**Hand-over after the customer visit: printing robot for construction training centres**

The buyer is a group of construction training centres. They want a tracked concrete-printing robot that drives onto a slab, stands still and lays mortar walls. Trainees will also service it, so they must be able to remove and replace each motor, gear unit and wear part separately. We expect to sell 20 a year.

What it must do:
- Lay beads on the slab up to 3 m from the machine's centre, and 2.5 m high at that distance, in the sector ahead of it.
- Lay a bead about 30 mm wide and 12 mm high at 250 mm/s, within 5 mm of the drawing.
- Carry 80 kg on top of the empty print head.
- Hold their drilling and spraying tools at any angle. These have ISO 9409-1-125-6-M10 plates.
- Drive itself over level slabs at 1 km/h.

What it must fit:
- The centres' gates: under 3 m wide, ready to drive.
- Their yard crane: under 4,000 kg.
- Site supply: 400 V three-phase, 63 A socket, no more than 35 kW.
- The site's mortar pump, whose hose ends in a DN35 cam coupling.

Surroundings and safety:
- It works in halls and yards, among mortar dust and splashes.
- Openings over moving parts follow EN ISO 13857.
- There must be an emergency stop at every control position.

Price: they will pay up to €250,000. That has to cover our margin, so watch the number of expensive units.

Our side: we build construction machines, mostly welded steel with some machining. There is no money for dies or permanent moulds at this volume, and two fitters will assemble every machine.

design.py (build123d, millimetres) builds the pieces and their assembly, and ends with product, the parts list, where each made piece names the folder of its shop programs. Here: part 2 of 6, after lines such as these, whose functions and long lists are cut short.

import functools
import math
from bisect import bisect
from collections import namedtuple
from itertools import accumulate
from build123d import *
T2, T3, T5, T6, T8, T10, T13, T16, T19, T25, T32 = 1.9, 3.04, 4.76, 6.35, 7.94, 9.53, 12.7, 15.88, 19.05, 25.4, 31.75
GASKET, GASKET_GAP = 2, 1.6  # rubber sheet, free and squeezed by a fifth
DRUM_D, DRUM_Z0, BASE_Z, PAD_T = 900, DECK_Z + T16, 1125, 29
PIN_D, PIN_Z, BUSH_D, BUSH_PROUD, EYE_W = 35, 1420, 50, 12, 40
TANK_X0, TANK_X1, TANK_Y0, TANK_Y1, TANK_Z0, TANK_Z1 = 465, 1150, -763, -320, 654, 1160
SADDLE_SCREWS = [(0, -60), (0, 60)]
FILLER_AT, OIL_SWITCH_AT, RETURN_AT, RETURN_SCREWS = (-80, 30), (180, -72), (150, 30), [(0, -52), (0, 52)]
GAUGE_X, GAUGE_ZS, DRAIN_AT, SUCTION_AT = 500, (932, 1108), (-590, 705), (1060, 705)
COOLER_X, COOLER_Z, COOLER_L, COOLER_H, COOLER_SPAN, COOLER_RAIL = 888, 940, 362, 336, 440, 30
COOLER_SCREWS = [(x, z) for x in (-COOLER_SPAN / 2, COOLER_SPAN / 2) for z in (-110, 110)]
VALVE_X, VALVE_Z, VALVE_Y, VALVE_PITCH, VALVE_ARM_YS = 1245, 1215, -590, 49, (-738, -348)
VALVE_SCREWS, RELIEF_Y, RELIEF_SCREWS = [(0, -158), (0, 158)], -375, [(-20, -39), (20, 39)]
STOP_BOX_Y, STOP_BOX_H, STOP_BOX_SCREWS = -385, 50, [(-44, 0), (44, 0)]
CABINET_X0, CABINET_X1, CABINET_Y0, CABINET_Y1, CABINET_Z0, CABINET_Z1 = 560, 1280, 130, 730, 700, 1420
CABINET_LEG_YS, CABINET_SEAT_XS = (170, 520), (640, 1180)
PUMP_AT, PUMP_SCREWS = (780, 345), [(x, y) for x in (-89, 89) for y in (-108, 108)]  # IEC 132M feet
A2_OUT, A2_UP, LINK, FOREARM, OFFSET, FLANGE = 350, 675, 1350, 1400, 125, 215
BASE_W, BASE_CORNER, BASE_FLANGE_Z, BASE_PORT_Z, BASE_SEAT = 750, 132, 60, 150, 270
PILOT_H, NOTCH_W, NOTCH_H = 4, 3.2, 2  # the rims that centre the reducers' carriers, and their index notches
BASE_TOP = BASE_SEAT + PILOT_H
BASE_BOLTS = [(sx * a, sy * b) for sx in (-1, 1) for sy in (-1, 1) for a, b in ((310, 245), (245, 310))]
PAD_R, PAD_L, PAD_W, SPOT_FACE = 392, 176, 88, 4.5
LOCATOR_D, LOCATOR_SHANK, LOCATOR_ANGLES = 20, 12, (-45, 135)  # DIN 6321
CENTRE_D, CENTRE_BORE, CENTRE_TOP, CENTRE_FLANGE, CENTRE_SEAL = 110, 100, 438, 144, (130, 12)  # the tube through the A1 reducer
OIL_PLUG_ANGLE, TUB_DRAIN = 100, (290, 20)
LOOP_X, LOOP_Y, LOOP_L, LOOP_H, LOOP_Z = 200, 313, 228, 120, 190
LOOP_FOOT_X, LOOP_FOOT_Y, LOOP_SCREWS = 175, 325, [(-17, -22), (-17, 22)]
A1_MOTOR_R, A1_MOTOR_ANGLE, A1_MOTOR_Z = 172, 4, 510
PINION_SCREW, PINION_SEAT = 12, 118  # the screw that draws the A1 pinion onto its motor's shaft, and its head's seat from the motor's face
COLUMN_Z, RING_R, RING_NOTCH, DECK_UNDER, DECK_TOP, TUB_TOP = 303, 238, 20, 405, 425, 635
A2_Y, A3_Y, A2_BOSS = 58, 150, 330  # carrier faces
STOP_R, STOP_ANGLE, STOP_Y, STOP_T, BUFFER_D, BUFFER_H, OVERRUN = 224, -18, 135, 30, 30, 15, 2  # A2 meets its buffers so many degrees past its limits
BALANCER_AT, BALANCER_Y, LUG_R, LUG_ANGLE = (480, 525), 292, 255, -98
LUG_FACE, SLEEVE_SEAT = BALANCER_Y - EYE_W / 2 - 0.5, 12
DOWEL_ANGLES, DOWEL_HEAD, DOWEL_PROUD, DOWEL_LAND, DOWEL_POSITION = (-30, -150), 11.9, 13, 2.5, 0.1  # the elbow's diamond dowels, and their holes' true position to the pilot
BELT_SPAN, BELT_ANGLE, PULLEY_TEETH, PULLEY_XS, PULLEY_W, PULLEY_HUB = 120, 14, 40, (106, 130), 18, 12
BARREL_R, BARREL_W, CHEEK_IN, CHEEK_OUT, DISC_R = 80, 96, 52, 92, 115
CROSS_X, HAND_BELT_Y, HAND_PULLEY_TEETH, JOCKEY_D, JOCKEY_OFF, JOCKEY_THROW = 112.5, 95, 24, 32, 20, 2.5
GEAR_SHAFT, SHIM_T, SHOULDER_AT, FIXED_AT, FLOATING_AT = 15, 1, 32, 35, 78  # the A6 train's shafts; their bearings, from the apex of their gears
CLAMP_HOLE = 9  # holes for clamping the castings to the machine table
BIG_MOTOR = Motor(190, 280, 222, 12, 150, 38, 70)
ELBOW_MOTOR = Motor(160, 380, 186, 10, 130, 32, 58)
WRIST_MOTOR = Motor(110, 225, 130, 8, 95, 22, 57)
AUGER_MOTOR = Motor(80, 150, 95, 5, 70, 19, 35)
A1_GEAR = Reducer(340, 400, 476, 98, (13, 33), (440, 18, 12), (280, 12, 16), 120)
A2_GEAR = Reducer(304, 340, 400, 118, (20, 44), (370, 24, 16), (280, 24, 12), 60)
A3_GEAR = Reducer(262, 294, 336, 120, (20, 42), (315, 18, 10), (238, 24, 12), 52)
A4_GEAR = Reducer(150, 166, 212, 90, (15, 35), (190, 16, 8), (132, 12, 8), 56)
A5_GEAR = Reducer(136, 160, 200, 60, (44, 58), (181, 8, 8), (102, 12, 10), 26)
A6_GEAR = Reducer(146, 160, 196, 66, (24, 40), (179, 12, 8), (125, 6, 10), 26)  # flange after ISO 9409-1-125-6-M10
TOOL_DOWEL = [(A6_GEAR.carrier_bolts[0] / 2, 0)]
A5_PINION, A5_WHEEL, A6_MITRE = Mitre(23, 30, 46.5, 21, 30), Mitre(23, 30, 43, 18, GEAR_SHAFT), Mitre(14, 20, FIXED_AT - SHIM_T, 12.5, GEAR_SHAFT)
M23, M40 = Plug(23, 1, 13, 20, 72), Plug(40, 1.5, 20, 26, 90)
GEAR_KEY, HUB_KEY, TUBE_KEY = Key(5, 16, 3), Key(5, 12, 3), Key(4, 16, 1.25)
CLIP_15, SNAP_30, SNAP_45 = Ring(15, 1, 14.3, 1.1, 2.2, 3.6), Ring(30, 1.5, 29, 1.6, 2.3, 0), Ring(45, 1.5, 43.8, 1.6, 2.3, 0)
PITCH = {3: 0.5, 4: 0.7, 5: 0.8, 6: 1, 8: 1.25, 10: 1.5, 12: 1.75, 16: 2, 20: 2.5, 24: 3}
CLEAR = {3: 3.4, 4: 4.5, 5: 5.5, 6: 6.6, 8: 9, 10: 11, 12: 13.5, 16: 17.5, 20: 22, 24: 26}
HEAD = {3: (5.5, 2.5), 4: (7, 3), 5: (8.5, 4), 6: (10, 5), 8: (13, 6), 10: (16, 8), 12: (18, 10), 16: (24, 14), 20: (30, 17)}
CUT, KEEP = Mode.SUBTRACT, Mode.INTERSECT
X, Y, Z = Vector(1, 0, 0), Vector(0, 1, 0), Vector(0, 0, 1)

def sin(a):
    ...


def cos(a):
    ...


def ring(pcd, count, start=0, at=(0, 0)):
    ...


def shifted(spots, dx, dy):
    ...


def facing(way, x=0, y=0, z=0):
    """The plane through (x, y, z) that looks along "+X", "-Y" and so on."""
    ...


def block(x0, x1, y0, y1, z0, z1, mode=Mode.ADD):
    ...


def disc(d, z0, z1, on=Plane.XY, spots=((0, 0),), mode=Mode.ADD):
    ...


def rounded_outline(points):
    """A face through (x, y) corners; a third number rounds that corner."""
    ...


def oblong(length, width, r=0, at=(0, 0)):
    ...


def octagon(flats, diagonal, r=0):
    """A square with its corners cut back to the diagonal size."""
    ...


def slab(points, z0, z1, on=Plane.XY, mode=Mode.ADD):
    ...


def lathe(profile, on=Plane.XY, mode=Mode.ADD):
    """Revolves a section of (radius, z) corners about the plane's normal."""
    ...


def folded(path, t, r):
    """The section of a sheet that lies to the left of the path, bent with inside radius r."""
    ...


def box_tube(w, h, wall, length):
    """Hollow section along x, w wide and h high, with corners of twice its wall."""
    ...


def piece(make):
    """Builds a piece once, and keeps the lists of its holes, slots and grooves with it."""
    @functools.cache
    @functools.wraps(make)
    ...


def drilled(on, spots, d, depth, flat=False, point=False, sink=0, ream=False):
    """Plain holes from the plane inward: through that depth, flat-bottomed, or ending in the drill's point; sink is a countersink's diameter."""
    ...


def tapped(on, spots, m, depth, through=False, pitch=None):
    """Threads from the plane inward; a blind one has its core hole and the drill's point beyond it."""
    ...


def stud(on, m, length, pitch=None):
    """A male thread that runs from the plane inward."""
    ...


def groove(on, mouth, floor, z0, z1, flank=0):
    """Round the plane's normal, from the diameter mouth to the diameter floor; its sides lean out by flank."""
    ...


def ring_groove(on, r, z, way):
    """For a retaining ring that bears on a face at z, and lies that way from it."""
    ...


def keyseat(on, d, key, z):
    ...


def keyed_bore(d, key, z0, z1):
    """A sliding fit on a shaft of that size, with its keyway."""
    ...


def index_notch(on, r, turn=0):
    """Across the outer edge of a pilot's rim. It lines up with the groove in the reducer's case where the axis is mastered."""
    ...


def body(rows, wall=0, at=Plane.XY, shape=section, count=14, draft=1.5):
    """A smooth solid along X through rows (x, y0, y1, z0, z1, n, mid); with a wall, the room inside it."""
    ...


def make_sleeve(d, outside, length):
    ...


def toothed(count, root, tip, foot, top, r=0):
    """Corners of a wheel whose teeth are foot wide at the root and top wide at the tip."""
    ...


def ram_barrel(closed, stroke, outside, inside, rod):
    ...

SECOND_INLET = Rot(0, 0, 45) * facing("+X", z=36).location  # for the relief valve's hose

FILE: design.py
@piece
def make_return_filter():
    with BuildPart() as unit:
        lathe([(0, -220), (35, -220, 8), (35, 0), (42, 0), (42, 58), (52, 58), (52, 76, 6), (12, 82), (12, 90), (0, 90)])
        slab(oblong(26, 128, 12), 0, 12)
        disc(46, 30, 62, facing("+X", z=32))
        disc(34, 30, 58, facing("-X", z=32))
        disc(28, 30, 54, Plane(SECOND_INLET))
        drilled(Plane.XY.offset(12), RETURN_SCREWS, CLEAR[8], 12)
        disc(20, 12, 90, spots=RETURN_SCREWS, mode=CUT)
    return unit.part


@piece
def make_level_gauge():
    half = (GAUGE_ZS[1] - GAUGE_ZS[0]) / 2
    with BuildPart() as gauge:
        slab(oblong(36, 2 * half + 40, 16), 0, 22)
        slab(oblong(14, 2 * half - 40, 6), 19, 22, mode=CUT)
        drilled(Plane.XY.offset(22), [(0, -half), (0, half)], 22, 8, flat=True)
        drilled(Plane.XY.offset(14), [(0, -half), (0, half)], CLEAR[10], 14)
    return gauge.part


@piece
def make_hollow_bolt():
    with BuildPart() as bolt:
        slab(ring(13 / cos(30), 6), 0, 7)
        stud(Plane.XY, 10, 30)
        disc(4, -30, -4, mode=CUT)
        disc(3, -6, 6, facing("+X", z=-7), mode=CUT)
    return bolt.part


@piece
def make_drain_valve():
    with BuildPart() as valve:
        slab(ring(36, 6), 0, 16)
        lathe([(0, 16), (15, 16), (19, 26), (19, 62), (15, 72), (15, 100), (7, 100), (7, 80), (0, 80)])
        disc(14, 0, 40, facing("+Y", z=44))
        block(-8, 85, 38, 42, 36, 52)
        stud(Plane.XY, 20, 15, 1.5)
    return valve.part


@piece
def make_suction_strainer():
    with BuildPart() as fitting:
        slab(ring(42, 6), 0, 14)
        disc(26, 14, 40)
        disc(24, -160, -15)
        stud(Plane.XY, 27, 15, 1.5)
    return fitting.part


@piece
def make_cooler_rail():
    with BuildPart() as rail:
        box_tube(50, COOLER_RAIL, 6, 280)
        tapped(Plane.XY.offset(COOLER_RAIL / 2), [(140 + z, 0) for x, z in COOLER_SCREWS if x > 0], 6, 6, through=True)
    return rail.part


SHROUD_Z, GUARD_SCREWS = 107, ring(316, 4, 45)


@piece
def make_cooler():
    """Core and fan shroud, with the motor's stator; z points away from the tank."""
    with BuildPart() as cooler:
        slab(oblong(COOLER_SPAN + 30, 280, 4), 0, 4)
        slab(oblong(COOLER_L, COOLER_H, 3), 0, SHROUD_Z)
        disc(272, 70, SHROUD_Z, mode=CUT)
        disc(16, 70, 126)
        disc(72, 126, 146)
        disc(30, COOLER_H / 2, COOLER_H / 2 + 22, facing("+Y", z=24), [(-150, 0), (150, 0)])
        drilled(Plane.XY.offset(4), COOLER_SCREWS, CLEAR[6], 4)
        tapped(Plane.XY.offset(SHROUD_Z), GUARD_SCREWS, 5, 12)
    return cooler.part


@piece
def make_fan_guard():
    rib = [(37, 136), (118, 136, 8), (142, SHROUD_Z + 3, 4), (160, SHROUD_Z + 3), (160, SHROUD_Z), (140, SHROUD_Z, 6), (117, 133, 6), (37, 133)]
    with BuildPart() as guard:
        for angle in range(45, 360, 90):
            slab(rib, -2, 2, Plane(Rot(0, 0, angle) * Plane.XZ.location))
        disc(14, SHROUD_Z, SHROUD_Z + 3, spots=GUARD_SCREWS)
        for r, z in [(r, 134) for r in range(39, 120, 6)] + [(122 + 4.5 * k, 130.5 - 5 * k) for k in range(5)]:  # gaps of 4 at most, as the fan is close
            lathe([(r - 1, z - 0.5), (r + 1, z - 0.5), (r + 1, z + 1.5), (r - 1, z + 1.5)])
        disc(CLEAR[5], SHROUD_Z, SHROUD_Z + 3, spots=GUARD_SCREWS, mode=CUT)
    return guard.part


@piece
def make_cooler_fan():
    blade = rounded_outline([(24, -14), (108, -52, 22), (122, 0, 60), (108, 52, 22), (24, 14)])
    with BuildPart() as fan:
        disc(66, 70.2, 125.8)
        add([Solid.extrude(blade, Z * 2.5).moved(Rot(0, 0, 72 * k + 20) * Pos(0, 0, 108) * Rot(17, 0, 0)) for k in range(5)])
        disc(16.1, 70, 126, mode=CUT)
    return fan.part


@piece
def make_valve_beam():
    length = TANK_Y1 - TANK_Y0 - 2 * T5
    start = TANK_Y0 + T5
    with BuildPart() as beam:
        box_tube(80, 70, 8, length)
        tapped(Plane.XY.offset(35), [(VALVE_Y + y - start, -x) for x, y in VALVE_SCREWS] + [(RELIEF_Y + y - start, -x) for x, y in RELIEF_SCREWS], 8, 8, through=True)
        tapped(facing("-Y", STOP_BOX_Y - start, -40), STOP_BOX_SCREWS, 5, 8, through=True)
    return beam.part


@piece
def make_valve_beam_end():
    with BuildPart() as end:
        slab(oblong(80, 70, 16), 0, T5)
        disc(12, 0, T5, spots=[(-18, -12), (18, 12)], mode=CUT)
    return end.part


SPOOLS = [(k - 2.5) * VALVE_PITCH for k in range(6)]
LEVER_PIVOT = (40, 90)


@piece
def make_valve_bank():
    x, z = LEVER_PIVOT
    with BuildPart() as bank:
        block(-22, 22, -168, 168, 0, 12)
        block(-36, 36, -147, 147, 0, 62)
        for y in SPOOLS:
            slab(oblong(90, VALVE_PITCH - 5, 6, (0, y)), 0, 74)
            disc(26, 74, 86, spots=[(-29, y), (1, y)])
            lathe([(0, 45), (16, 45), (16, 90, 5), (0, 90)], facing("-X", 0, y, 30))
            slab(oblong(44, 36, 5, (x, y)), 40, z + 14)
            lathe([(0, 60), (17, 60), (17, 138, 8), (0, 138)], facing("+X", 0, y, 66))
            disc(17, 40, 58, facing("+X", 0, y, 22), [(-11, 0), (11, 0)])  # work ports
            block(x - 16, x + 16, y - 6.1, y + 6.1, z - 11, z + 15, CUT)
            disc(8, -7, 7, facing("-Y", x, y, z))
        drilled(Plane.XY.offset(12), VALVE_SCREWS, CLEAR[8], 12)
    return bank.part


@piece
def make_valve_lever(length):
    with BuildPart() as lever:
        disc(18, -6, 6, Plane.XZ)
        disc(6, 6, length)
        with Locations((0, 0, length)):
            Sphere(8)
        disc(8.1, -6, 6, Plane.XZ, mode=CUT)
    return lever.part


@piece
def make_relief_valve():
    """The pump's oil comes in from +x and goes on to -y, unhindered; what the valve spills leaves to -x. The handwheel only sets the pressure."""
    with BuildPart() as unit:
        slab(oblong(66, 92, 6), 0, 12)
        slab(oblong(64, 54, 6), 12, 75)
        lathe([(0, 75), (38, 75), (38, 140, 10), (16, 146), (16, 160), (0, 160)])
        disc(26, -62, 62, facing("+X", z=40))
        lathe([(0, 30), (12, 30), (12, 55), (0, 55)], facing("-X", z=118))
        lathe([(0, 20), (7, 20), (7, 66), (22, 74), (22, 80), (0, 80)], facing("+Y", z=52))
        drilled(Plane.XY.offset(12), RELIEF_SCREWS, CLEAR[8], 12)
    return unit.part


@piece
def make_stop_box():
    with BuildPart() as box:
        slab(oblong(68, 68, 6), 0, STOP_BOX_H)
        slab(oblong(102, 20, 6), 0, 4)
        drilled(Plane.XY.offset(4), STOP_BOX_SCREWS, CLEAR[5], 4)
        tapped(Plane.XY.offset(STOP_BOX_H), [(0, 0)], 22, 12, pitch=1.5)
    return box.part


@piece
def make_pump_bed():
    with BuildPart() as bed:
        slab(oblong(420, 430, 8, (-30, 0)), 0, T13)
        tapped(Plane.XY.offset(T13), PUMP_SCREWS, 10, T13, through=True)
    return bed.part


BELL_SCREWS = ring(215, 4, 45)  # IEC flange FT215
PUMP_AXIS, PUMP_SHAFT = facing("+X", z=132), 38


@piece
def make_pump_motor():
    with BuildPart() as motor:  # IEC 132M B34
        slab(toothed(32, 104, 116, 6, 3), -120, 125, PUMP_AXIS)
        lathe([(0, -225), (112, -225, 25), (112, -120), (100, -120), (100, 160), (125, 160), (125, 178), (0, 178)], PUMP_AXIS)
        block(-110, 110, -130, 130, 0, 15)
        block(-100, 100, -70, 70, 15, 50)
        slab(oblong(120, 120, 8, (40, 0)), 230, 305)
        disc(125, -85, 85, PUMP_AXIS, mode=CUT)
        disc(PUMP_SHAFT + 0.06, -150, 178, PUMP_AXIS, mode=CUT)
        drilled(Plane.XY.offset(15), PUMP_SCREWS, 12, 15)
        tapped(PUMP_AXIS.offset(178), BELL_SCREWS, 12, 18, through=True)
    return motor.part


@piece
def make_pump_rotor():
    with BuildPart() as rotor:
        disc(PUMP_SHAFT, -149, 258, PUMP_AXIS)
        disc(124, -84.9, 84.9, PUMP_AXIS)
        slab(oblong(10, 10, 0, (PUMP_SHAFT / 2 - 2, 0)), 183, 253, PUMP_AXIS)  # key
    return rotor.part


@piece
def make_gear_pump():
    with BuildPart() as pump:  # with its bell housing
        lathe([(88, 178), (125, 178), (125, 192), (96, 192), (70, 290), (70, 304), (0, 304), (0, 290), (60, 290)], PUMP_AXIS)
        slab(oblong(86, 104, 24), 304, 410, PUMP_AXIS)
        disc(20.06, 290, 390, PUMP_AXIS, mode=CUT)
        disc(40, 335, 365, PUMP_AXIS, mode=CUT)
        drilled(PUMP_AXIS.offset(192), BELL_SCREWS, CLEAR[12], 14)
    return pump.part


@piece
def make_pump_shaft():
    """The pump's driving gear and shaft, with the keyed coupling."""
    with BuildPart() as shaft:
        lathe([(PUMP_SHAFT / 2 + 0.015, 200), (36, 200), (36, 275), (10, 275), (10, 389), (0, 389), (0, 259), (PUMP_SHAFT / 2 + 0.015, 259)], PUMP_AXIS)
        slab(toothed(12, 14, 19.8, 5, 1.6), 335.05, 364.95, PUMP_AXIS)
        slab(oblong(10.4, 10.04, 0, (PUMP_SHAFT / 2 - 2, 0)), 200, 259, PUMP_AXIS, CUT)
    return shaft.part


# ======================================================================== Cabinet
CABINET_H = CABINET_Z1 - CABINET_Z0 - T2 - T3
CABINET_X, CABINET_Z = (CABINET_X0 + CABINET_X1) / 2, (CABINET_Z0 + CABINET_Z1) / 2
PANEL_SCREWS = [(x, z) for x in (-342, 342) for z in (-330, -110, 110, 330)] + [(x, z) for x in (-114, 114) for z in (-342, 342)]
BACKPLATE_Y, BACKPLATE_SCREWS = CABINET_Y0 + T2 + 30, [(x, z) for x in (-300, 300) for z in (-280, 280)]
STOP_AT, SWITCH_AT, INLET_AT, FAN_AT, GLAND_AT = (640, 1330), (640, 1190), (260, 765), (400, 1290), (800, 1190)  # on the rear wall; the gland on the side
FAN_SCREWS, INLET_SCREWS = [(-52.5, -52.5), (52.5, 52.5)], [(x, y) for x in (-42.5, 42.5) for y in (-38.5, 38.5)]
SOCKETS_AT, SOCKET_HOLE = {"Pendant": (380, 1020), "Guard": (380, 940), "Network": (380, 860)}, 25.5
HOLDER_AT, HOLDER_SCREWS = (570, 850), [(-80, 35), (80, 35)]
POWER_SOCKET_AT, POWER_SOCKET_SCREWS, HOOD_SCREWS = (410, 195), [(x, y) for x in (-35, 35) for y in (-74, 74)], [(0, -74), (0, 74)]  # on the arm's connector box
FLOOR_GLAND, FRONT_GLAND, VENT_AT, GLAND_HOLE, POWER_GLAND_HOLE, VENT_HOLE = (740, 630), (450, BASE_Z + POWER_SOCKET_AT[1]), (560, 830), 50.5, 63.5, 112
CABINET_SCREWS = [(x, y + dy) for x in CABINET_SEAT_XS for y in CABINET_LEG_YS for _, dy in SADDLE_SCREWS if y + dy > CABINET_Y0]
MODULES = {  # x and z on the backplate; width, height, depth
    "Main axis drive": (-215, -70, 120, 380, 270), "Wrist axis drive": (-80, -70, 120, 380, 270), "Auger drive": (30, -160, 60, 200, 170),
    "Control computer": (-140, 225, 200, 120, 220), "Power supply": (30, 90, 70, 130, 130), "Safety contactors": (175, -170, 170, 180, 130), "Inclinometer": (175, 10, 60, 60, 30),
    "Main breaker": (255, 50, 72, 120, 75), "Earth bar": (90, 255, 100, 60, 30)}


@piece
def make_cabinet_shell():
    """Front, side and rear wall in one; the side wall lies flat, x as in the machine, y up."""
    deep, z0 = CABINET_Y1 - CABINET_Y0 - T2 - T6, CABINET_Z0 + T3
    rear = Plane((CABINET_X1, 0, CABINET_Y0), x_dir=-Z, z_dir=X)
    front = Plane(rear.location * Pos(0, 0, CABINET_X0 + T2 - CABINET_X1))
    with BuildPart() as shell:
        slab(folded([(CABINET_X1, -deep), (CABINET_X1, 0), (CABINET_X0, 0), (CABINET_X0, -deep)], T2, 3), -z0 - CABINET_H, -z0, Plane.XZ)
        disc(GLAND_HOLE, -T2, 0, spots=[GLAND_AT], mode=CUT)
        for at, d in ((STOP_AT, 22.3), (SWITCH_AT, 22.3), (INLET_AT, 80), (FAN_AT, VENT_HOLE)):
            disc(d, -T2, 0, rear, [at], CUT)
        disc(SOCKET_HOLE, -T2, 0, rear, list(SOCKETS_AT.values()), CUT)
        disc(CLEAR[4], -T2, 0, rear, shifted(FAN_SCREWS, *FAN_AT), CUT)
        disc(CLEAR[5], -T2, 0, rear, shifted(INLET_SCREWS, *INLET_AT) + shifted(HOLDER_SCREWS, *HOLDER_AT), CUT)
        disc(POWER_GLAND_HOLE, -T2, 0, front, [FRONT_GLAND], CUT)
        disc(VENT_HOLE, -T2, 0, front, [VENT_AT], CUT)
        disc(CLEAR[4], -T2, 0, front, shifted(FAN_SCREWS, *VENT_AT), CUT)
    return shell.part


@piece
def cabinet_deck(floor):
    t = T3 if floor else T2
    with BuildPart() as deck:
        slab([(CABINET_X0, CABINET_Y0, 5), (CABINET_X1, CABINET_Y0, 5), (CABINET_X1, CABINET_Y1 - T2), (CABINET_X0, CABINET_Y1 - T2)], 0, t)
        if floor:
            disc(CLEAR[8], 0, t, spots=CABINET_SCREWS, mode=CUT)
            disc(GLAND_HOLE, 0, t, spots=[FLOOR_GLAND], mode=CUT)
    return deck.part


def door_frame(t):
    slab(oblong(CABINET_X1 - CABINET_X0, CABINET_H), 0, t)
    slab(oblong(CABINET_X1 - CABINET_X0 - 70, CABINET_H - 60, 10), 0, t, mode=CUT)


@piece
def make_cabinet_frame():
    with BuildPart() as frame:
        door_frame(T6)
        tapped(Plane.XY.offset(T6), PANEL_SCREWS, 6, T6, through=True)
    return frame.part


@piece
def make_cabinet_gasket():
    with BuildPart() as gasket:
        door_frame(GASKET)
        disc(CLEAR[6], 0, GASKET, spots=PANEL_SCREWS, mode=CUT)
    return gasket.part


@piece
def make_cabinet_panel():
    with BuildPart() as panel:
        slab(oblong(CABINET_X1 - CABINET_X0, CABINET_H, 5), 0, T2)
        disc(CLEAR[6], 0, T2, spots=PANEL_SCREWS, mode=CUT)
    return panel.part


@piece
def make_backplate_rail():
    with BuildPart() as rail:
        box_tube(50, 30, 6, 620)
        tapped(Plane.XY.offset(15), [(310 + z, 0) for x, z in BACKPLATE_SCREWS if x > 0], 6, 6, through=True)
    return rail.part


def module_screws(height):
    return [(0, -height / 2 - 10), (0, height / 2 + 10)]


@piece
def make_backplate():
    with BuildPart() as plate:
        slab(oblong(630, 620, 5), 0, T6)
        disc(CLEAR[6], 0, T6, spots=BACKPLATE_SCREWS, mode=CUT)
        disc(70, 0, T6, spots=[(CABINET_X - GLAND_AT[0], GLAND_AT[1] - CABINET_Z)], mode=CUT)
        tapped(Plane.XY.offset(T6), [p for x, z, _, h, _ in MODULES.values() for p in shifted(module_screws(h), x, z)], 5, T6, through=True)
    return plate.part


@piece
def make_module(width, height, depth):
    """A bought unit on two ears, with cooling slots in its sides and keyed sockets on its face."""
    with BuildPart() as unit:
        slab(oblong(width, height, 3), 0, depth)
        slab(oblong(min(width, 40), height + 40, 3), 0, 3)
        for k in range(int(height // 60)):
            y = (k + 0.5) * 60 - 30 * (height // 60)
            slab(oblong(0.6 * width, 18, 0, (0, y)), depth, depth + 12)
            for side in (-1, 1):
                block(side * (width / 2 - 2), side * width / 2, y - 15, y + 15, 0.2 * depth, 0.7 * depth, CUT)
        drilled(Plane.XY.offset(3), module_screws(height), CLEAR[5], 3)
    return unit.part


@piece
def make_panel_device(stop):
    """The body of a 22 mm stop button or main switch."""
    with BuildPart() as device:
        stud(Plane.XY, 22, 12, 1.5)
        lathe([(0, 0), (14.75 if stop else 30, 0), (14.75 if stop else 30, 11, 1.2), (9.2, 11), (9.2, 2), (0, 2)])
        disc(6, 2, 14)
        disc(9, 14, 17)
    return device.part


@piece
def make_panel_knob(stop):
    with BuildPart() as knob:
        if stop:
            lathe([(3.05, 7), (9, 7), (9, 20), (20, 20, 1.5), (20, 39, 9), (0, 39), (0, 22), (4.6, 22), (4.6, 13.9), (3.05, 13.9)])
        else:
            lathe([(3.05, 2.1), (9.1, 2.1), (9.1, 11.2), (22, 11.2), (22, 20), (0, 20), (0, 17.1), (4.6, 17.1), (4.6, 13.9), (3.05, 13.9)])
            slab(oblong(12, 50, 4), 20, 36)
    return knob.part


CONTACT_BLOCKS = {"Stop button": (30, 40, 44), "Main switch": (56, 66, 72)}


@piece
def make_contact_block(width, height, depth):
    with BuildPart() as contacts:
        slab(oblong(width, height, 3), -depth, 0)
        tapped(Plane.XY, [(0, 0)], 22, 12, pitch=1.5)
    return contacts.part


@piece
def make_vent_filter():
    with BuildPart() as vent:
        slab(oblong(130, 130, 6), 0, 16)
        for k in range(-4, 5):
            slab(oblong(88, 7, 1, (0, 10 * k)), 0, 16, mode=CUT)
        tapped(facing("-Z"), [(x, -y) for x, y in FAN_SCREWS], 4, 11)
    return vent.part


@piece
def make_panel_nut(m, outside):
    with BuildPart() as nut:
        slab(ring(outside, 6), -6, 0)
        tapped(Plane.XY, [(0, 0)], m, 6, through=True, pitch=1.5)
    return nut.part


@piece
def make_gland(m, way):
    with BuildPart() as gland:
        slab(ring(m + 12, 6), 0, 8)
        lathe([(0, 8), (m / 2 + 1, 8), (m / 2 + 1, 28, 6), (0, 28)])
        stud(Plane.XY, m, 12, 1.5)
        disc(way, -12, 28, mode=CUT)
    return gland.part


@piece
def make_panel_socket():
    with BuildPart() as socket:
        slab(ring(34, 6), 0, 3)
        stud(Plane.XY, 25, 14, 1.5)
        stud(Plane.XY.offset(12), 23, 9, 1)
    return socket.part


@piece
def make_socket_cap():
    with BuildPart() as cap:
        lathe([(0, 4), (14, 4), (14, 17, 2), (0, 17)])
        tapped(facing("-Z", z=4), [(0, 0)], 23, 9, pitch=1)
    return cap.part


@piece
def make_straight_plug():
    with BuildPart() as plug:
        lathe([(0, 4), (14, 4), (14, 22), (12.5, 23), (12.5, 60), (9, 62), (9, M23.tail), (0, M23.tail)])
        tapped(facing("-Z", z=4), [(0, 0)], 23, 9, pitch=1)
    return plug.part


POWER_SOCKET_H, POWER_INSERT, HOOD_H = 36, 16, 120


@piece
def make_power_socket():
    with BuildPart() as socket:  # size 48B
        slab(oblong(90, 165, 8), 0, POWER_SOCKET_H)
        slab(oblong(78, 116, 4), -POWER_INSERT, POWER_SOCKET_H + 12)
        tapped(facing("-Z"), POWER_SOCKET_SCREWS, 6, 12)
        tapped(Plane.XY.offset(POWER_SOCKET_H), HOOD_SCREWS, 6, 14)
    return socket.part


@piece
def make_power_hood():
    with BuildPart() as hood:
        slab(oblong(90, 132, 8), 0, HOOD_H - 30)
        slab(oblong(26, 165, 8), 0, 10)
        lathe([(0, HOOD_H - 30), (33, HOOD_H - 30), (33, HOOD_H, 6), (0, HOOD_H)])
        slab(oblong(78.4, 116.4, 4), 0, 12.2, mode=CUT)
        drilled(Plane.XY.offset(10), HOOD_SCREWS, CLEAR[6], 10)
    return hood.part


@piece
def make_pendant():
    with BuildPart() as pendant:
        slab(oblong(230, 170, 24, (0, 85)), 0, 50)
        slab(oblong(150, 80, 3, (-20, 116)), 48.5, 50, mode=CUT)  # screen
        lathe([(0, 50), (9, 50), (9, 60), (20, 60), (20, 74, 7), (0, 74)], facing("+Z", 85, 140))  # stop button
        disc(20, 50, 58, spots=[(85, 98)])  # mode key
        slab(oblong(70, 22, 6, (0, 120)), -6, 0)  # enabling switch
        disc(16, 170, 190, facing("+Y", -80, 0, 25))
    return pendant.part


@piece
def make_pendant_holder():
    with BuildPart() as holder:
        block(-120, 120, -4, 70, 0, 62)
        block(-115.5, 115.5, 0, 70, 8, 59, CUT)
        tapped(facing("-Z"), [(x, -y) for x, y in HOLDER_SCREWS], 5, 8, through=True)
    return holder.part


@piece
def make_inlet():
    with BuildPart() as inlet:  # IEC 60309, 63 A
        slab(oblong(106, 106, 8), 0, 8)
        lathe([(0, -35), (39, -35), (39, 8), (39, 92), (35, 92), (35, 14), (0, 14)])
        disc(8, 14, 75, spots=ring(36.5, 5))
        tapped(facing("-Z"), [(x, -y) for x, y in INLET_SCREWS], 5, 8, through=True)
    return inlet.part


@piece
def make_cabinet_fan():
    with BuildPart() as fan:
        slab(oblong(120, 120, 6), -38, 0)
        disc(114, -38, 0, mode=CUT)
        disc(50, -36, -2)
        with Locations((0, 0, -19)):
            with PolarLocations(41, 7):
                Box(36, 24, 1.5, rotation=(40, 0, 0))
        drilled(Plane.XY, FAN_SCREWS, CLEAR[4], 38)
    return fan.part


# ======================================================================== Bought drives
def motor_plugs(m):
    return [M40 if m in (BIG_MOTOR, ELBOW_MOTOR) else M23, M23][:1 if m is AUGER_MOTOR else 2]


def motor_sockets(m):
    """The power socket, then the resolver's; the auger's motor has one for both."""
    return [facing("+Y", side * 0.16 * m.flats, m.flats / 2, -0.84 * m.length) for side in ((0,) if m is AUGER_MOTOR else (-1, 1))]


def motor_screws(m):
    return ring(m.pcd, 4, 45)


def motor_rooms(m):
    """Where the stator, brake and resolver begin and end along the shaft."""
    return [(-a * m.length, -b * m.length) for a, b in ((0.64, 0.14), (0.82, 0.70), (0.95, 0.87))]


def motor_flange_t(m):
    return round(1.3 * m.screw)


@piece
def make_motor_housing(m):
    waist, neck, t = min(m.pcd - HEAD[m.screw][0] - 3, 1.04 * m.flats), 0.8 * m.flats, motor_flange_t(m)
    with BuildPart() as housing:
        slab(octagon(m.flats, m.pcd + 2 * m.screw, 2), -t, 0)
        slab(octagon(m.flats - 6, waist - 4, 3), -0.66 * m.length, -t)
        slab(octagon(m.flats, waist, 3), -0.70 * m.length, -0.66 * m.length)
        slab(octagon(neck, 1.04 * neck, 5), 6 - m.length + 20 * (m is AUGER_MOTOR), -0.70 * m.length)
        disc(0.98 * neck, 6 - m.length, -0.70 * m.length)
        lathe([(0, -m.length), (0.42 * neck, -m.length), (0.49 * neck, 6 - m.length), (0, 6 - m.length)])
        disc(m.pilot - 0.04, 0, 3)
        lathe([(0.25 * neck, -m.length), (0.27 * neck, 2 - m.length), (0.35 * neck, 2 - m.length), (0.37 * neck, -m.length)], mode=CUT)
        for face, plug in zip(motor_sockets(m), motor_plugs(m)):
            disc(plug.thread - 3, -0.2 * m.flats, 0, face)
            stud(face, plug.thread, 6, plug.pitch)
        for (z0, z1), d in zip(motor_rooms(m), (0.86, 0.64, 0.5)):
            disc(d * m.flats, z0, z1, mode=CUT)
        disc(m.shaft + 0.06, -0.96 * m.length, 3, mode=CUT)
        drilled(Plane.XY, motor_screws(m), CLEAR[m.screw], t)
    return housing.part


@piece
def make_motor_plug(size):
    """On the socket's face; its barrel points to the motor's flange."""
    nut, r, tail = size.thread / 2 + 2.5, size.r, size.tail
    with BuildPart() as plug:
        lathe([(0, -6), (nut, -6), (nut, 9), (r - 2, 11), (r - 2, size.axis), (0, size.axis)])
        lathe([(0, -r), (r, -r, 4), (r, tail - 12), (r - 4, tail - 10), (r - 4, tail), (0, tail)], facing("-Y", z=size.axis))
        tapped(facing("-Z", z=-6), [(0, 0)], size.thread, 7, pitch=size.pitch)
    return plug.part


@piece
def make_motor_part(m, which):
    """0 the wound stator, 1 the spring brake, 2 the resolver."""
    z0, z1 = motor_rooms(m)[which]
    outside, inside = ((0.43, 0.27), (0.32, 0.22), (0.25, 0.18))[which]
    with BuildPart() as part:
        lathe([(inside * m.flats + 0.5, z0), (outside * m.flats, z0), (outside * m.flats, z1), (inside * m.flats + 0.5, z1)])
    return part.part


def shaft_key(m, z0, z1, play=0, mode=Mode.ADD):
    block(0, m.shaft / 2 + 0.1 * m.shaft + play, -0.14 * m.shaft - play, 0.14 * m.shaft + play, z0, z1, mode)


def keyed_socket(m, z0, z1):
    """A sliding fit on a motor's keyed shaft."""
    disc(m.shaft + 0.03, z0, z1, mode=CUT)
    shaft_key(m, z0, z1, 0.02, CUT)


@piece
def make_motor_rotor(m):
    with BuildPart() as rotor:
        disc(m.shaft, -0.955 * m.length, m.reach)
        for (z0, z1), r in zip(motor_rooms(m), (0.27, 0.22, 0.18)):
            disc(2 * r * m.flats, z0 + 0.05, z1 - 0.05)
        shaft_key(m, 5, m.reach - 3)
        if m is BIG_MOTOR:  # tapped centre hole, DIN 332 D
            tapped(Plane.XY.offset(m.reach), [(0, 0)], PINION_SCREW, 28)
    return rotor.part


def gear_stations(g):
    """Along the axis: where the front flange, front bearing, discs and rear bearing end. Then the bearings' bore radius."""
    front = max(0.2 * g.length, 1.9 * g.carrier_bolts[2]) if g is not A5_GEAR else 12
    rest = g.length - front
    return front, front + 0.2 * rest, front + 0.65 * rest, front + 0.85 * rest, g.carrier / 2 - round(0.035 * g.carrier + 3)


def pilot(d):
    """The radius of a spigot that slides into a milled bore of that size."""
    return d / 2 - (0.1 if d > 250 else 0.06)


def case_screws(g):
    return ring(g.case_bolts[0], g.case_bolts[1], 180 / g.case_bolts[1])


def carrier_screws(g):
    if g is A5_GEAR:  # in three groups, between the cranks
        return [spot for turn in (24, 48, 72, 96) for spot in ring(g.carrier_bolts[0], 3, turn)]
    spots = ring(*g.carrier_bolts[:2], 0 if g is A3_GEAR else 180 / g.carrier_bolts[1])
    return [(x, y) for x, y in spots if g is not A3_GEAR or y > -50]  # at the elbow only those below the shafts


ELBOW_DOWELS, ELBOW_DOWEL = [(A3_GEAR.carrier_bolts[0] / 2 * cos(a), A3_GEAR.carrier_bolts[0] / 2 * sin(a)) for a in DOWEL_ANGLES], (12, 28)
WRIST_DOWELS, CENTRE_SCREWS = ring(A4_GEAR.carrier_bolts[0], 2), ring(132, 4, 45)


@piece
def make_elbow_dowel():
    """A diamond pin: its m6 shank lies below z = 0, and its head is relieved along x."""
    d, length = ELBOW_DOWEL
    shank, head, foot, step = (d + 0.012) / 2, DOWEL_HEAD / 2, DOWEL_PROUD - length, -0.5
    with BuildPart() as pin:
        lathe([(0, foot), (shank - 0.5, foot), (shank, foot + 1), (shank, step), (head, step), (head, DOWEL_PROUD - 2), (head - 1, DOWEL_PROUD), (0, DOWEL_PROUD)])
        for side in (-1, 1):
            slab([(side * x, y) for x, y in ((DOWEL_LAND / 2, head), (0.35 * d, 0), (DOWEL_LAND / 2, -head), (d, -head), (d, head))], step, DOWEL_PROUD, mode=CUT)
    return pin.part


def gear_cranks(g):
    return ring((g.bore / 2 + gear_stations(g)[4]) * (0.85 if g is A5_GEAR else 1), 3)


def gear_pillars(g):
    return (carrier_screws(g), 15) if g is A5_GEAR else (ring(g.bore / 2 + gear_stations(g)[4], 3, 60), 0.11 * g.carrier)

@piece
def make_gear_case(g):
    a, b, c, d, _ = gear_stations(g)
    r, pin, (f0, f1) = g.carrier / 2, round(g.carrier / 60), g.flange
    with BuildPart() as case:
        lathe([(r + 3, 5), (pilot(g.case), 5), (pilot(g.case), f0), (g.rim / 2 - 1, f0), (g.rim / 2, f0 + 1), (g.rim / 2, f1), (pilot(g.case), f1), (pilot(g.case), g.length - 0.5),
               (r + 0.3, g.length - 0.5), (r + 0.3, c), (r - 2, c), (r - 2, b), (r + 0.3, b), (r + 0.3, a - 1), (r + 3, a - 1)])
        disc(pin, b, c, spots=ring(2 * r - 4, 40))
        if g in (A2_GEAR, A3_GEAR):  # the end cover carries the input's rear bearing
            lathe([(r + 0.3, g.length - 1), (r + 8, g.length - 1), (r + 8, g.length + 3), (g.bore / 2, g.length + 3), (g.bore / 2, g.length + 0.5), (r + 0.3, g.length + 0.5)])
        block(-g.case / 2, 1.5 - g.case / 2, -NOTCH_W / 2, NOTCH_W / 2, 5, f0 - 1, CUT)  # index groove
        drilled(Plane.XY.offset(f1), case_screws(g), CLEAR[g.case_bolts[2]], f1 - f0)
    return case.part


@piece
def make_gear_carrier(g):
    a, b, c, d, journal = gear_stations(g)
    r, m = g.carrier / 2, g.carrier_bolts[2]
    spots, pillar = gear_pillars(g)
    with BuildPart() as carrier:
        lathe([(g.bore / 2, 0), (r - 1, 0), (pilot(g.carrier), 1), (pilot(g.carrier), a - 0.03), (journal, a - 0.03), (journal, b), (g.bore / 2, b)])
        lathe([(g.bore / 2, c), (journal, c), (journal, d + 0.03), (r - 1, d + 0.03), (r - 1, g.length), (g.bore / 2, g.length)])
        disc(pillar, b, c, spots=spots)
        if g is A1_GEAR:  # the centre gear
            lathe([(g.bore / 2, g.length), (A1_MOTOR_R - 26.3, g.length), (A1_MOTOR_R - 26.3, g.length + 22), (g.bore / 2, g.length + 22)])
            tapped(facing("-Z"), CENTRE_SCREWS, 5, 10)
        if g is A5_GEAR:
            drilled(Plane.XY.offset(g.length), spots, CLEAR[m], g.length)
        else:
            tapped(facing("-Z"), [(x, -y) for x, y in carrier_screws(g)], m, min(1.6 * m, a - 3.5 * PITCH[m] - 0.5) if g is not A1_GEAR else 26)
        for gear, motor in ((A2_GEAR, BIG_MOTOR), (A3_GEAR, ELBOW_MOTOR)):
            if g is gear:
                disc(motor.pilot, 0, 4, mode=CUT)
                tapped(facing("-Z"), motor_screws(motor), motor.screw, 1.4 * motor.screw)
        if g is A3_GEAR:
            drilled(facing("-Z"), [(x, -y) for x, y in ELBOW_DOWELS], ELBOW_DOWEL[0], ELBOW_DOWEL[1] / 2, flat=True)
        if g is A4_GEAR:
            drilled(facing("-Z"), WRIST_DOWELS, 8, 12, point=True)
        if g is A6_GEAR:
            block(-r, 1.5 - r, -NOTCH_W / 2, NOTCH_W / 2, 0, 5, CUT)  # index groove
            disc(80, 0, 6, mode=CUT)
            drilled(facing("-Z"), TOOL_DOWEL, 10, 10, point=True)
    return carrier.part


@piece
def make_gear_discs(g):
    """Two lobed discs on three crankshafts, with the cranks' spur wheels between them."""
    _, b, c, _, _ = gear_stations(g)
    pin, third = round(g.carrier / 60), (c - b) / 3
    tip, cranks, (spots, pillar) = g.carrier / 2 - 2.3 - pin / 2, gear_cranks(g), gear_pillars(g)
    with BuildPart() as discs:
        for z, turn in ((b + 0.3, 0), (c - third, 180)):
            slab([(x * cos(turn), y * cos(turn)) for x, y, _ in toothed(39, tip - 0.6 * pin, tip, 0.11 * tip, 0.04 * tip)], z, z + third - 0.3)
        disc(g.bore + 2, b, c, mode=CUT)
        disc(pillar + 2, b, c, spots=spots, mode=CUT)
        disc(0.09 * g.carrier, b, c, spots=cranks)
        disc(2 * math.hypot(*cranks[0]) - g.bore - 0.6, b + third + 0.5, c - third - 0.5, spots=cranks)
    return discs.part


@piece
def make_gear_ring(g, seal):
    """A main angular-contact bearing, or the lip seal."""
    a, b, _, _, journal = gear_stations(g)
    r = g.carrier / 2
    with BuildPart() as part:
        if seal:
            lathe([(r + 1.5, 6), (r + 3, 6), (r + 3, a - 1), (r + 1.5, a - 1), (r + 0.05, a / 2 + 3), (r + 0.05, a / 2 + 2)])
        else:
            lathe([(journal + 0.03, 0, 0.5), (r + 0.3, 0, 0.5), (r + 0.3, b - a, 0.5), (journal + 0.03, b - a, 0.5)])
    return part.part


STUB = 2.5  # of a shaft, beyond the face on which its circlip bears


def gear_seat(apex, gear):
    ring_groove(apex, CLIP_15, gear.toe, -1)
    keyseat(apex, GEAR_SHAFT, GEAR_KEY, (gear.toe + gear.back) / 2)


@piece
def make_gear_input(g):
    r, top, (_, b, c, _, _) = g.bore / 2 - 0.05, A1_MOTOR_Z - BASE_SEAT, gear_stations(g)
    with BuildPart() as shaft:
        if g is A1_GEAR:  # supplied loose; it seats on the end of the motor's shaft
            slab(toothed(20, 22, 25.9, 4.6, 1.8), top - g.length - 22, top - g.length - 2)
            lathe([(0, top - g.length - 22), (21.5, top - g.length - 22), (21.5, 84), (27, 76), (27, 6), (20, 6), (18, 8), (0, 8)])
            keyed_socket(BIG_MOTOR, 6, BIG_MOTOR.reach)
            disc(CLEAR[PINION_SCREW], BIG_MOTOR.reach, PINION_SEAT, mode=CUT)
            disc(HEAD[PINION_SCREW][0] + 2, PINION_SEAT, top, mode=CUT)
        elif g is A4_GEAR:
            lathe([(0, 8), (r, 8), (r, b + 0.05), (r + 0.8, b + 0.05), (r + 0.8, b + 3), (r, b + 3), (r, c - 3.05), (r + 0.8, c - 3.05), (r + 0.8, c - 0.05), (r, c - 0.05),
                   (r, g.length + 0.1), (r + 6, g.length + 0.1), (r + 6, g.length + 18), (0, g.length + 18)])
            keyed_bore(SNAP_45.seat, TUBE_KEY, 8, g.length + 18)
        else:
            motor = {A2_GEAR: BIG_MOTOR, A3_GEAR: ELBOW_MOTOR}.get(g)
            disc(2 * r, 6 if motor else 0 if g is A5_GEAR else 8, g.length + 3 * bool(motor))
            for z in (b + 0.05, c - 3.05):
                disc(g.bore + 1.6, z, z + 3)
            if motor:
                keyed_socket(motor, 6, motor.reach + 1)
            else:
                gear, apex, face = (A5_WHEEL, Plane.XY.offset(-BARREL_W / 2), BARREL_W / 2) if g is A5_GEAR else (A6_MITRE, facing("-Z", z=FLANGE - CROSS_X), FLANGE - CROSS_X - g.length)
                disc(20, gear.back + SHIM_T, face, apex)
                disc(GEAR_SHAFT, gear.toe - STUB, face, apex)
                gear_seat(apex, gear)
    return shaft.part


@piece
def make_bevel(gear):
    """One wheel of a mitre pair, drawn to its pitch cone from the apex."""
    with BuildPart() as wheel:
        lathe([(0, gear.toe), (gear.toe - 0.2, gear.toe), (gear.heel - 0.2, gear.heel), (gear.hub, gear.heel), (gear.hub, gear.back), (0, gear.back)])
        keyed_bore(gear.bore, GEAR_KEY if gear.bore == GEAR_SHAFT else TUBE_KEY, gear.toe, gear.back)
    return wheel.part


def pulley_r(teeth):
    return teeth * 5 / (2 * math.pi) - 0.57  # 5M profile


KEY_SCREW = 20  # from the A6 motor's face to the set screw on its key
PULLEY_SCREW = PULLEY_W + PULLEY_HUB / 2


@piece
def make_pulley(teeth, bore_d, hub=0):
    """Toothed pulley with one flange; the two of a belt have theirs on opposite sides. A hub has a set screw on the key."""
    r, on_motor = pulley_r(teeth), bore_d == WRIST_MOTOR.shaft
    length = PULLEY_W + PULLEY_HUB * bool(hub)
    with BuildPart() as pulley:
        disc(2 * r, 0, PULLEY_W)
        disc(3, 0, PULLEY_W, spots=ring(2 * r - 1.2, teeth), mode=CUT)
        disc(2 * r + 6, *((PULLEY_W - 1, PULLEY_W) if on_motor else (0, 1)))
        if hub:
            disc(hub, PULLEY_W, length)
            tapped(facing("+X", hub / 2, 0, PULLEY_SCREW), [(0, 0)], 6, (hub - bore_d) / 2, through=True)
        if on_motor:
            keyed_socket(WRIST_MOTOR, 0, length)
        else:
            keyed_bore(bore_d, GEAR_KEY if bore_d == GEAR_SHAFT else TUBE_KEY, 0, length)
    return pulley.part


def belt_loop(span, r, jockey=0):
    """Round two wheels of radius r; a jockey roller of that radius presses one side in."""
    if not jockey:
        return rounded_outline(oblong(span + 2 * r, 2 * r, r, (span / 2, 0)))
    lean = math.degrees(math.asin((r + jockey) / math.hypot(span / 2, JOCKEY_OFF)) - math.atan2(JOCKEY_OFF, span / 2))
    (a, b), (c, d) = (r * sin(lean), r * cos(lean)), (span / 2 - jockey * sin(lean), JOCKEY_OFF - jockey * cos(lean))
    return Face(Wire([Edge.make_line((0, -r), (span, -r)), Edge.make_three_point_arc((span, -r), (span + r, 0), (span - a, b)), Edge.make_line((span - a, b), (span - c, d)),
                      Edge.make_three_point_arc((span - c, d), (span / 2, JOCKEY_OFF - jockey), (c, d)), Edge.make_line((c, d), (a, b)), Edge.make_three_point_arc((a, b), (-r, 0), (0, -r))]))


@piece
def make_timing_belt(teeth, span, jockey=False):
    r, back = pulley_r(teeth) + 0.02, JOCKEY_D / 2 + 0.02
    with BuildPart() as belt:
        for thick, mode in ((1.8, Mode.ADD), (0, CUT)):
            extrude(Pos(0, 0, 1.5) * belt_loop(span, r + thick, jockey and back + 1.8 - thick), 15, dir=Z, mode=mode)
    return belt.part


JOCKEY_HEAD = 15  # from the cheek to the head of its screw


@piece
def make_jockey(roller):
    """A smooth roller on an eccentric bush, which is turned by its hexagon and locked by its screw."""
    low = HAND_BELT_Y - CHEEK_OUT + 0.5
    with BuildPart() as part:
        if roller:
            add(make_sleeve(20.1, JOCKEY_D, PULLEY_W - 1.4).moved(Pos(0, 0, low + 0.2)))
        else:
            lathe([(0, 0), (13, 0), (13, low), (10, low), (10, low + PULLEY_W - 1), (0, low + PULLEY_W - 1)])
            slab(ring(22 / cos(30), 6), low + PULLEY_W - 1, low + PULLEY_W + 2.5)
            disc(CLEAR[6], 0, JOCKEY_HEAD, spots=[(JOCKEY_THROW, 0)], mode=CUT)
            disc(11, JOCKEY_HEAD, 30, spots=[(JOCKEY_THROW, 0)], mode=CUT)
    return part.part


JAW_HUB = 16


@piece
def make_jaw_hub(on_motor):
    """Half of a plug-in coupling, keyed on the A6 shaft, or on its motor and with the spider in its pockets."""
    def jaws(half, z0, z1, mode):
        for a in (60, 180, 300):
            slab([(r * cos(a + b), r * sin(a + b)) for r, b in ((14 - on_motor, -half), (19 + 3 * on_motor, -half), (19 + 3 * on_motor, half), (14 - on_motor, half))], z0, z1, mode=mode)
    with BuildPart() as hub:
        if on_motor:
            end = JAW_HUB + WRIST_MOTOR.reach - 10
            disc(40, JAW_HUB + 1, end)
            jaws(20.3, JAW_HUB, JAW_HUB + 12, CUT)
            keyed_socket(WRIST_MOTOR, JAW_HUB, end)
            tapped(facing("+X", 20, 0, JAW_HUB + 1 + WRIST_MOTOR.reach - KEY_SCREW), [(0, 0)], 6, 9, through=True)
        else:
            disc(40, 0, JAW_HUB)
            jaws(20, JAW_HUB, JAW_HUB + 11, Mode.ADD)
            keyed_bore(GEAR_SHAFT, HUB_KEY, 0, JAW_HUB)
            tapped(facing("+X", 20, 0, JAW_HUB / 2), [(0, 0)], 6, 12, through=True)
    return hub.part


BALANCER_CLOSED, BALANCER_BORE, BALANCER_ROD, BALANCER_STROKE, ACCUMULATORS = 582, 60, 40, 300, ((110, 90), (238, 0))


@piece
def make_balancer_barrel():
    with BuildPart() as barrel:
        for x, turn in ACCUMULATORS:  # diaphragm accumulators with their gas valves; the rear one points outward
            on = Plane(Pos(x, 0, 0) * Rot(turn, 0, 0))
            slab(oblong(60, 52), 0, 50, on)
            disc(34, 50, 94, on)
            with Locations(on.offset(150)):
                Sphere(62)
            lathe([(0, 55), (8, 55), (8, 72), (13, 72), (13, 84), (0, 84)], Plane(on.offset(150).location * Rot(0, -50, 0)))
        disc(BALANCER_BORE, 75, 139 + BALANCER_STROKE, Plane.YZ, mode=CUT)
        ram_barrel(BALANCER_CLOSED, BALANCER_STROKE, 76, BALANCER_BORE, BALANCER_ROD)
        disc(50, 32, 56, facing("-Y", 180))  # pressure gauge
    return barrel.part


@piece
def make_balancer_sleeve():
    with BuildPart() as sleeve:
        lathe([(10.5, -SLEEVE_SEAT), (PIN_D / 2 - 0.54, -SLEEVE_SEAT), (PIN_D / 2 - 0.04, 0.5 - SLEEVE_SEAT), (PIN_D / 2 - 0.04, EYE_W + 1), (25, EYE_W + 1), (25, EYE_W + 6), (24, EYE_W + 7), (10.5, EYE_W + 7)])
    return sleeve.part


def sleeve_seat(face, thread, through=False):
    """A bore takes the balancer's pull off the screw."""
    drilled(face, [(0, 0)], PIN_D, SLEEVE_SEAT, flat=True)
    tapped(face.offset(-SLEEVE_SEAT), [(0, 0)], 20, thread, through)


# ======================================================================== Base and column
BASE_CLAMPS, BASE_HOLE = ring(690, 4), CENTRE_FLANGE + 12


@functools.cache
def base_blank(stock=0):
    top = BASE_TOP + stock
    with BuildPart() as base:
        slab(octagon(BASE_W, (BASE_W - BASE_CORNER) * math.sqrt(2), 20), BASE_FLANGE_Z - 20, BASE_FLANGE_Z)
        for k in range(4):
            slab(oblong(PAD_W - 6, PAD_L - 4, 14, (PAD_R, 0)), -stock, BASE_FLANGE_Z - 20, Plane(Rot(0, 0, 45 + 90 * k)))
        lathe([(0, BASE_FLANGE_Z - 1), (308, BASE_FLANGE_Z - 1), (308, BASE_FLANGE_Z), (262, BASE_FLANGE_Z + 7, 60), (212, 165, 220), (203, top), (0, top)])
        lathe([(0, 30), (262, 30), (246, 58), (195, 162, 200), (186, BASE_SEAT - 24, 14), (BASE_HOLE / 2, BASE_SEAT - 24), (BASE_HOLE / 2, top), (0, top)], mode=CUT)
        if not stock:
            disc(A1_GEAR.carrier, BASE_SEAT, top, mode=CUT)
        else:
            disc(A1_GEAR.carrier - 2 * stock, BASE_SEAT + stock, top, mode=CUT)
    return base.part


def loop_screws():
    return [(sx * (LOOP_FOOT_X + x), sy * (LOOP_FOOT_Y + y)) for sx in (-1, 1) for sy in (-1, 1) for x, y in LOOP_SCREWS]


CONNECTOR_X0, CONNECTOR_X1, CONNECTOR_W, CONNECTOR_H, CONNECTOR_SCREWS = 325, 490, 300, 275, [(348, -174), (348, 174)]
DATA_SOCKET_Y, BASE_PORT_YS, BASE_PORT = -85, (-36, 36), 56


@piece
def make_base():
    face = Plane.XY.offset(BASE_FLANGE_Z)
    with BuildPart() as base:
        add(base_blank())
        drilled(face, BASE_CLAMPS, CLAMP_HOLE, 20)
        drilled(face, BASE_BOLTS, 50, SPOT_FACE, flat=True)
        drilled(face, BASE_BOLTS, CLEAR[24], BASE_FLANGE_Z)
        drilled(facing("-Z"), [(PAD_R * cos(a), -PAD_R * sin(a)) for a in LOCATOR_ANGLES], LOCATOR_D, 25, point=True, ream=True)
        index_notch(Plane.XY.offset(BASE_TOP), 203)
        tapped(face, loop_screws(), 12, 20, through=True)
        tapped(face, CONNECTOR_SCREWS, 8, 20, through=True)
        drilled(Plane.XY.offset(BASE_SEAT), carrier_screws(A1_GEAR), CLEAR[16], 24)
        drilled(facing("+X", 240, 0, BASE_PORT_Z), [(y, 0) for y in BASE_PORT_YS], BASE_PORT, 65)  # harness
    return base.part


CENTRE_RING = (115, 3, BASE_SEAT + 8)  # the O-ring's bore, cord and height


@piece
def make_centre_tube():
    """It closes the A1 gear's oil room toward the cables, and stands over the floor of the column's tub."""
    r, bore_r, foot, (_, cord, z) = CENTRE_D / 2, CENTRE_BORE / 2, A1_GEAR.bore / 2 - 0.03, CENTRE_RING
    under = BASE_SEAT - 8
    with BuildPart() as tube:
        lathe([(bore_r + 2, under), (CENTRE_FLANGE / 2 - 1, under), (CENTRE_FLANGE / 2, under + 1), (CENTRE_FLANGE / 2, BASE_SEAT), (foot, BASE_SEAT), (foot, z + 7), (r, z + 12),
               (r, CENTRE_TOP - 4), (r - 1.5, CENTRE_TOP), (bore_r + 2, CENTRE_TOP), (bore_r, CENTRE_TOP - 3), (bore_r, under + 3)])
        groove(Plane.XY, 2 * foot, A1_GEAR.bore - 1.6 * cord, z - 2, z + 2)
        drilled(Plane.XY.offset(BASE_SEAT), CENTRE_SCREWS, CLEAR[5], 8)
    return tube.part


@piece
def make_fork_loop():
    z0, y0, y1 = LOOP_Z - LOOP_H / 2, LOOP_Y - LOOP_L / 2, LOOP_Y + LOOP_L / 2
    foot = BASE_FLANGE_Z + T13
    with BuildPart() as loop:
        slab([(LOOP_FOOT_Y - 38, foot), (LOOP_FOOT_Y + 38, foot), (LOOP_FOOT_Y + 48, z0, 10), (y1, z0, 12), (y1, z0 + LOOP_H, 12), (y0 + 6, z0 + LOOP_H, 12), (y0 + 6, z0, 12), (LOOP_FOOT_Y - 70, z0, 10)], 0, T19)
        slab(oblong(LOOP_L - 46, LOOP_H - 40, 6, (LOOP_Y + 3, LOOP_Z)), 0, T19, mode=CUT)
    return loop.part


@piece
def make_loop_foot():
    with BuildPart() as foot:
        slab(oblong(80, 88, 6, (3, 0)), 0, T13)
        disc(CLEAR[12], 0, T13, spots=LOOP_SCREWS, mode=CUT)
    return foot.part


@piece
def make_connector_box():
    """Floor, rear wall and roof in one; the rear wall lies flat."""
    deep = CONNECTOR_X1 - CONNECTOR_X0
    with BuildPart() as box:  # x as the base's y, y up from the flange, z outward
        slab(folded([(0, -deep), (0, 0), (CONNECTOR_H, 0), (CONNECTOR_H, -deep)][::-1], T3, 4), T3 - CONNECTOR_W / 2, CONNECTOR_W / 2 - T3, Plane.YZ)
        disc(SOCKET_HOLE, -T3, 0, spots=[(DATA_SOCKET_Y, BASE_PORT_Z - BASE_FLANGE_Z)], mode=CUT)
    return box.part


@piece
def connector_wall(far):
    z0, z1 = BASE_FLANGE_Z, BASE_FLANGE_Z + CONNECTOR_H
    with BuildPart() as side:
        slab([(CONNECTOR_X0, z0), (CONNECTOR_X1, z0, 7), (CONNECTOR_X1, z1, 7), (CONNECTOR_X0, z1), (CONNECTOR_X0, 262), (150, 262), (166, 165), (215, 92)], 0, T3)
        if far:
            slab(oblong(82, 120, 4, POWER_SOCKET_AT), 0, T3, mode=CUT)
            disc(CLEAR[6], 0, T3, spots=shifted(POWER_SOCKET_SCREWS, *POWER_SOCKET_AT), mode=CUT)
    return side.part


@piece
def make_connector_foot():
    with BuildPart() as foot:
        slab(oblong(44, 2 * CONNECTOR_SCREWS[1][1] - CONNECTOR_W, 3), 0, T6)
        disc(CLEAR[8], 0, T6, mode=CUT)
    return foot.part


A1_MOTOR_AT = (A1_MOTOR_R * cos(A1_MOTOR_ANGLE), A1_MOTOR_R * sin(A1_MOTOR_ANGLE))
A2_AT = (-A2_OUT, A2_UP)
COWL = [(-553, 675), (-494, 819), (-350, 876), (-165, 795), (-25, 660), (62, 525), (80, 435), (-20, 402), (-170, 425), (-350, 472), (-494, 531)]
COWL_ROOM = [(-535, 675), (-481, 806), (-350, 858), (-175, 780), (-40, 649), (44, 520), (56, 455), (-20, 432), (-168, 444), (-350, 490), (-481, 544)]
WINDOW = [(-508, 682), (-462, 793), (-352, 833), (-255, 792), (-188, 700), (-160, 610), (-178, 542), (-255, 516), (-355, 516), (-468, 572)]
COWL_FACE = Plane((-A2_OUT, -166, A2_UP), x_dir=(cos(9), -sin(9), 0), z_dir=(-sin(9), -cos(9), 0))
COWL_BOSSES = [(x, z) for x in (250, 350) for z in (-90, -198)]
TUB = [(385, -70, 140, 0, 235, (2.4, 3), 130), (440, -112, 190, -50, 370, (2.4, 3.5), 150), (510, -128, 215, -80, 500, (2.5, 4), 170), (570, -132, 223, -88, 552, (2.6, 4), 180), (TUB_TOP, -132, 225, -90, 562, (2.6, 4), 180)]
TUB_FRONT = [(-106, 60), (-104, -22, 60), (-76, -76, 60), (-6, -124, 60), (85, -146), (300, -146), (300, 60)]
TUB_ROOF = TUB_TOP + 26  # the cowl's room reaches over the tub's front from this height up
TUB_PLANE = Plane((0, 0, 0), x_dir=Z, z_dir=X)
LIFTING_LUG_R, LIFTING_LUGS = 288, (-42, 61, 116)
COLUMN_CLAMPS_Z = [(LIFTING_LUG_R * cos(a + off), LIFTING_LUG_R * sin(a + off)) for a in LIFTING_LUGS for off in (-2.2, 2.2)]
COLUMN_CLAMPS_Y = [(-452, 452), (-290, 896), (392, 412)]
SHOULDER_PORT, SHOULDER_PORT_AT, RDC_PORT = 50, (-60, 500), 36
RDC_SCREWS, MOTOR_PAD = [(0, -30), (0, 30)], octagon(196, 254, 8)
STOP_BLOCK = Pos(-A2_OUT, 0, A2_UP) * Rot(0, -STOP_ANGLE, 0)
BUFFER_SEATS = [STOP_BLOCK * Pos(STOP_R, STOP_Y, 0) * Rot(turn, 0, 0) * Pos(0, 0, STOP_T / 2) for turn in (0, 180)]
OIL_PLUGS = [Rot(0, 0, OIL_PLUG_ANGLE) * facing("+X", r, 0, z).location for r, z in ((RING_R - RING_NOTCH, 326), (RING_R - 0.5, 384))]  # drain and level


def flowing(points, y0, y1):
    """A prism along y through a smooth closed outline of (x, z) points."""
    return Solid.extrude(Face(Wire([Edge.make_spline([Vector(x, y0, z) for x, z in points], periodic=True)])), Y * (y1 - y0))


def behind(plane):
    return Solid.make_box(2000, 2000, 600, Plane(plane.location * Pos(-1000, -1000, -600)))


@functools.cache
def column_blank(stock=0):
    back, shoulder = A2_Y - 16, facing("+Y", -A2_OUT, 0, A2_UP)
    rows = [(z, -y1, -y0, x0, x1, n, mid) for z, y0, y1, x0, x1, n, mid in TUB]
    tub, tub_room = body(rows, at=TUB_PLANE, count=8, draft=0), body([(DECK_TOP, *rows[1][1:4], 335, *rows[1][5:]), *rows[2:4], (TUB_TOP + 10, *rows[4][1:])], 14, TUB_PLANE, count=8, draft=0)
    cowl = flowing(COWL, back, -300) & behind(COWL_FACE)
    cowl = cowl.fillet(13, [e for e in cowl.edges() if e.is_closed])
    cowl_room = (flowing(COWL_ROOM, back - 14, -300) & behind(COWL_FACE.offset(-17))) - Solid.extrude(Plane.XY.offset(380) * rounded_outline(TUB_FRONT), Z * (TUB_ROOF - 380))
    with BuildPart() as column:
        add([cowl, tub])
        lathe([(0, COLUMN_Z - stock), (RING_R, COLUMN_Z - stock), (RING_R - 1, DECK_TOP + 2, 14), (0, DECK_TOP + 2)])
        disc(A2_BOSS, back - 2, A2_Y + PILOT_H + stock, shoulder)
        disc(418, -25, back - 3, shoulder)  # collar
        block(-558, -540, -118, -20, 690, 697)
        slab([(STOP_R - 18, back - 6), (288, back - 6), (288, STOP_Y + 16), (STOP_R - 18, STOP_Y + 16, 4)], -STOP_T / 2, STOP_T / 2, Plane(STOP_BLOCK))  # carries the buffers
        disc(34, -6, 10, COWL_FACE, COWL_BOSSES)
        slab([(-A2_OUT + r * cos(a), A2_UP + r * sin(a), 8 if r > 200 else 0) for r, a in ((190, 128), (232, 126), (246, 107), (246, 73), (236, 56), (200, 48), (190, 88))], -back + 2, 14, Plane.XZ)
        slab([(-490, 560), (-474, 432, 16), (-400, 440, 16), (-330, 490)], -back + 2, -8, Plane.XZ)
        slab([(330, 450), (372, 392, 12), (420, 400, 12), (440, 500)], -back + 2, -8, Plane.XZ)
        x, z = BALANCER_AT
        disc(72, 60, LUG_FACE + stock, facing("+Y", x, 0, z))
        slab([(x, 100), (x, 244), (x - 36, 244), (x - 190, 196), (x - 190, 100)], z - 9, z + 9)  # two ribs lead the balancer's pull into the wall
        slab([(100, z), (244, z), (244, z + 36), (170, TUB_TOP - 8), (100, TUB_TOP - 8)], x - 9, x + 9, Plane.YZ)
        for angle in LIFTING_LUGS:
            slab([(225, -45), (LIFTING_LUG_R + 18, -26, 14), (LIFTING_LUG_R + 18, 26, 14), (225, 45)], 362, 384, Plane(Rot(0, 0, angle)))
        slab([(-225, -20), (-225, 20), (-305, 9, 5), (-305, -9, 5)], COLUMN_Z + 4, COLUMN_Z + 22, Plane(Rot(0, 0, -8)))  # mastering pointer
        slab(oblong(90, 56, 10, (0, 382)), RING_R - 16, RING_R + 1, Plane.XZ)  # pad on which it lies for milling
        add([cowl_room, tub_room - Solid.make_box(400, 500, 100, Plane((312, -200, TUB_TOP - 16))), flowing(WINDOW, -100, -300)], mode=CUT)
        disc(168, DECK_TOP - 10, A1_MOTOR_Z - 20, spots=[A1_MOTOR_AT])
        slab([(x + A1_MOTOR_AT[0], y + A1_MOTOR_AT[1], r) for x, y, r in MOTOR_PAD], A1_MOTOR_Z - 22, A1_MOTOR_Z + stock)
        lathe([(0, 290), (200 - stock, 290), (200 - stock, COLUMN_Z + 14), (203, COLUMN_Z + 14), (203, DECK_UNDER, 12), (58, DECK_UNDER), (58, 520), (0, 520)], mode=CUT)
        lathe([(0, DECK_TOP - 45), (36, DECK_TOP - 45), (36, DECK_TOP - 5), (65, DECK_TOP + 22), (65, A1_MOTOR_Z + 10), (0, A1_MOTOR_Z + 10)], facing("+Z", *A1_MOTOR_AT), CUT)
        disc(BIG_MOTOR.pilot - 2 * stock, A1_MOTOR_Z - 6 + stock, A1_MOTOR_Z + 10, spots=[A1_MOTOR_AT], mode=CUT)
        disc(A2_GEAR.carrier - 2 * stock, A2_Y + stock, A2_Y + 10, shoulder, mode=CUT)
        slab(octagon(BIG_MOTOR.flats + 8, BIG_MOTOR.pcd + 32, 8), 0, A2_Y + 10, shoulder, CUT)
        with Locations((0, 0, COLUMN_Z + 14)):
            with PolarLocations(RING_R, A1_GEAR.case_bolts[1]):
                Box(2 * RING_NOTCH, 34, 48, mode=CUT)
        disc(SHOULDER_PORT, -120, 20, facing("+X", 0, *SHOULDER_PORT_AT), mode=CUT)  # harness to the shoulder motor
    return column.part
